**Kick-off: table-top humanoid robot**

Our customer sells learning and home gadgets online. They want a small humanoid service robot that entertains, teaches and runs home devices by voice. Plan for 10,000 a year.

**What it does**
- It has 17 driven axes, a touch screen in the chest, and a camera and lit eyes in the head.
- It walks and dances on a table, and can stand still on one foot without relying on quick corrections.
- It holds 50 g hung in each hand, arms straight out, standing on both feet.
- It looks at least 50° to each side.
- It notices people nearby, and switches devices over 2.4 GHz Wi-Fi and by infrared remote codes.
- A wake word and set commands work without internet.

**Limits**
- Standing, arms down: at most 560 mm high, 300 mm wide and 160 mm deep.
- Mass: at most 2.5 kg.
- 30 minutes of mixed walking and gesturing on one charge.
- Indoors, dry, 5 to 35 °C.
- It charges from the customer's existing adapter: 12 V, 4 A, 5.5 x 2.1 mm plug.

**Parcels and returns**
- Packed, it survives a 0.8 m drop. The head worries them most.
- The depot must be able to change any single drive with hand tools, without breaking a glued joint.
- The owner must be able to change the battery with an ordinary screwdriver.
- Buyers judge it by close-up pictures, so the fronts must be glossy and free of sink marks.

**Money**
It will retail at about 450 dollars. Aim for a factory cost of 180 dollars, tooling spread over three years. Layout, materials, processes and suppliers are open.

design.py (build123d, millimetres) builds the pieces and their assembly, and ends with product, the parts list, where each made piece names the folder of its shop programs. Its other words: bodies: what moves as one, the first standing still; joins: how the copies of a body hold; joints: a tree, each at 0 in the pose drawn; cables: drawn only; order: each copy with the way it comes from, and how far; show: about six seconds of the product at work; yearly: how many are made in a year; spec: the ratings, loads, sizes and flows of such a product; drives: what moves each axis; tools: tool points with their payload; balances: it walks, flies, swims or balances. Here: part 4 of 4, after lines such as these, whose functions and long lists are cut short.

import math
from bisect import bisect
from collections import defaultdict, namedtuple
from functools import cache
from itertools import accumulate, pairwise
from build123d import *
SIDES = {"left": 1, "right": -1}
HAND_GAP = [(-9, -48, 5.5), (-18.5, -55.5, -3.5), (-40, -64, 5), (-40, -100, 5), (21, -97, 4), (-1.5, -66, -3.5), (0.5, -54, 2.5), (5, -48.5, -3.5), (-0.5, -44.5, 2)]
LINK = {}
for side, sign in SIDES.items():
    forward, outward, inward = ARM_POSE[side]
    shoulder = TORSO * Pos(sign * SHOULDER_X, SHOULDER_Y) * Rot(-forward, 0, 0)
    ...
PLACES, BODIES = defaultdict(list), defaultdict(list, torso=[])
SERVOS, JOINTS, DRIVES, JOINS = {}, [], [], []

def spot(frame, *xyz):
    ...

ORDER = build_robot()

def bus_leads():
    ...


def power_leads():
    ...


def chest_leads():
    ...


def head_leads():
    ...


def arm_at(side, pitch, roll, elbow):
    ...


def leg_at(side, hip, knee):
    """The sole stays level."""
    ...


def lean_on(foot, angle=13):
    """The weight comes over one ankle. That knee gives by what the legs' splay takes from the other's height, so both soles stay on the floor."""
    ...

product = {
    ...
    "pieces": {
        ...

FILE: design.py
        "Charging socket": {"bought": "JACK 5.5x2.1"},
        "Socket nut": {"bought": "ISO4035 M8x1"},
    },
    "bodies": BODIES,
    "joins": JOINS,
    "joints": JOINTS,
    "drives": DRIVES,
    # The hands are fixed claws: they don't grip, and their payload is only what is hung in them
    "tools": [{"on": f"{side.title()} hand front-1", "at": spot(LINK[side, "hand"], sign * HAND_GAP[0][0], HAND_GAP[0][1], 0), "payload_kg": 0.05}
              for side, sign in SIDES.items()],
    "balances": True,
    # Rails
    #   Pack, 7.4 V, 35 A: 16 AWG wire and an XT30 plug in its bay; on the power board a 30 A blade fuse and two transistors, which the rocker switch turns on.
    #   The supply lead is soldered to the motion board, and has the other half of an XT30, so no two power plugs can be exchanged.
    #   Adapter, 12 V, 4 A: it feeds the logic through a diode, and the charger gives pack and servos 1.5 A, then 8.4 V, behind a 4 A fuse, and reads the
    #   pack's thermistor. Gesturing with arms and neck takes 1.1 A, so the pack charges meanwhile.
    #   Logic, from adapter or pack: a 3 A fuse, a third transistor that the switch turns on, and the supply lead's third core, 22 AWG with a JST PH plug.
    #   It doesn't pass the servo rails' switches.
    #   Switch-off or a low pack starts a timer on the power board, which turns these three transistors off after 5 s. Meanwhile the robot crouches:
    #   half the voltage on the service lead's HOST core tells the main board, which tells the controller.
    #   Servo rails, 7.4 V: a transistor for each leg (12.5 A stalled) and one for arms and neck (17.5 A). All servos take 16.3 A at rated torque, and 31 to 35 A
    #   stalled, as pack and wiring (57 milliohm) sag. The controller reads the current and eases the torque; over 30 A for 1 ms a comparator sheds arms and
    #   neck and tells the controller. The legs stay on, and go off only after a fall, by that timer or by the watchdog.
    #   5 V, 2 A: step-down converter on the motion board (infrared lamp), by the link lead to the main board (screen, amplifier, eye lamps behind a 0.35 A fuse).
    #   3.3 V, 2 A: step-down converter on the main board (computer module, camera, screen, microphone, sensors).
    #   3.3 V, 0.6 A: a regulator on the motion board (controller, gyroscope).
    # Drives
    #   Each servo holds its H-bridge and potentiometer and has no brake; it draws 0.15 A free, 0.96 A at rated torque and 2.5 A stalled, and eases off
    #   by itself after 2 s of stall. The rocker switch cuts them all, 5 s later.
    #   17 plug-in leads of three 22 AWG cores (minus, plus, data), without splices. Ten start at a keyed Mini-SPOX socket of the motion board, each behind
    #   a 3 A polymer fuse; seven are jumpers to a second servo. No lead or 3 A socket carries more than two servos: 1.9 A rated, 5 A for those 2 s.
    # Inputs and outputs of the main board, each on its own lead and plug
    #   In the chest: screen with touch panel, microphone, presence sensor, on leads of 140 or more, and the aerial. In the battery bay: the USB service port.
    #   Through the neck: camera, touch sensor, two eye boards (one transistor), two speakers (class-D amplifier).
    "cables": bus_leads() + power_leads() + chest_leads() + head_leads(),
    "order": ORDER,
    "show": [
        {"light": True, "move": {"neck": 35, "left shoulder roll": 95, "left elbow": 25}, "seconds": 0.9},
        {"move": {"neck": -35, "left elbow": -85, "right shoulder pitch": 115, "right elbow": 45}, "seconds": 0.8},
        {"move": {"neck": -20, **lean_on("right"), **arm_at("left", 30, -3, -25), **arm_at("right", 0, 60, -20)}, "seconds": 1.2},
        {"move": {**arm_at("left", -30, -3, -25), **leg_at("left", 48, 78)}, "seconds": 0.6},
        {"move": {**arm_at("left", 30, -3, -25), **leg_at("left", 0, 0)}, "seconds": 0.5},
        {"move": {"neck": 20, **lean_on("left"), **leg_at("right", 0, 0), **arm_at("left", 0, 55, -40), **arm_at("right", 30, 3, -2)}, "seconds": 1.5},
        {"move": {**arm_at("right", -30, 3, -2), **leg_at("right", 48, 78)}, "seconds": 0.6},
        {"move": {**arm_at("right", 30, 3, -2), **leg_at("right", 0, 0)}, "seconds": 0.5},
        {"move": {joint["name"]: 0 for joint in JOINTS}, "seconds": 1.2},
    ],
    "spec": {"grams": 2200, "size": [None, None, 500], "volts": 7.4},
}
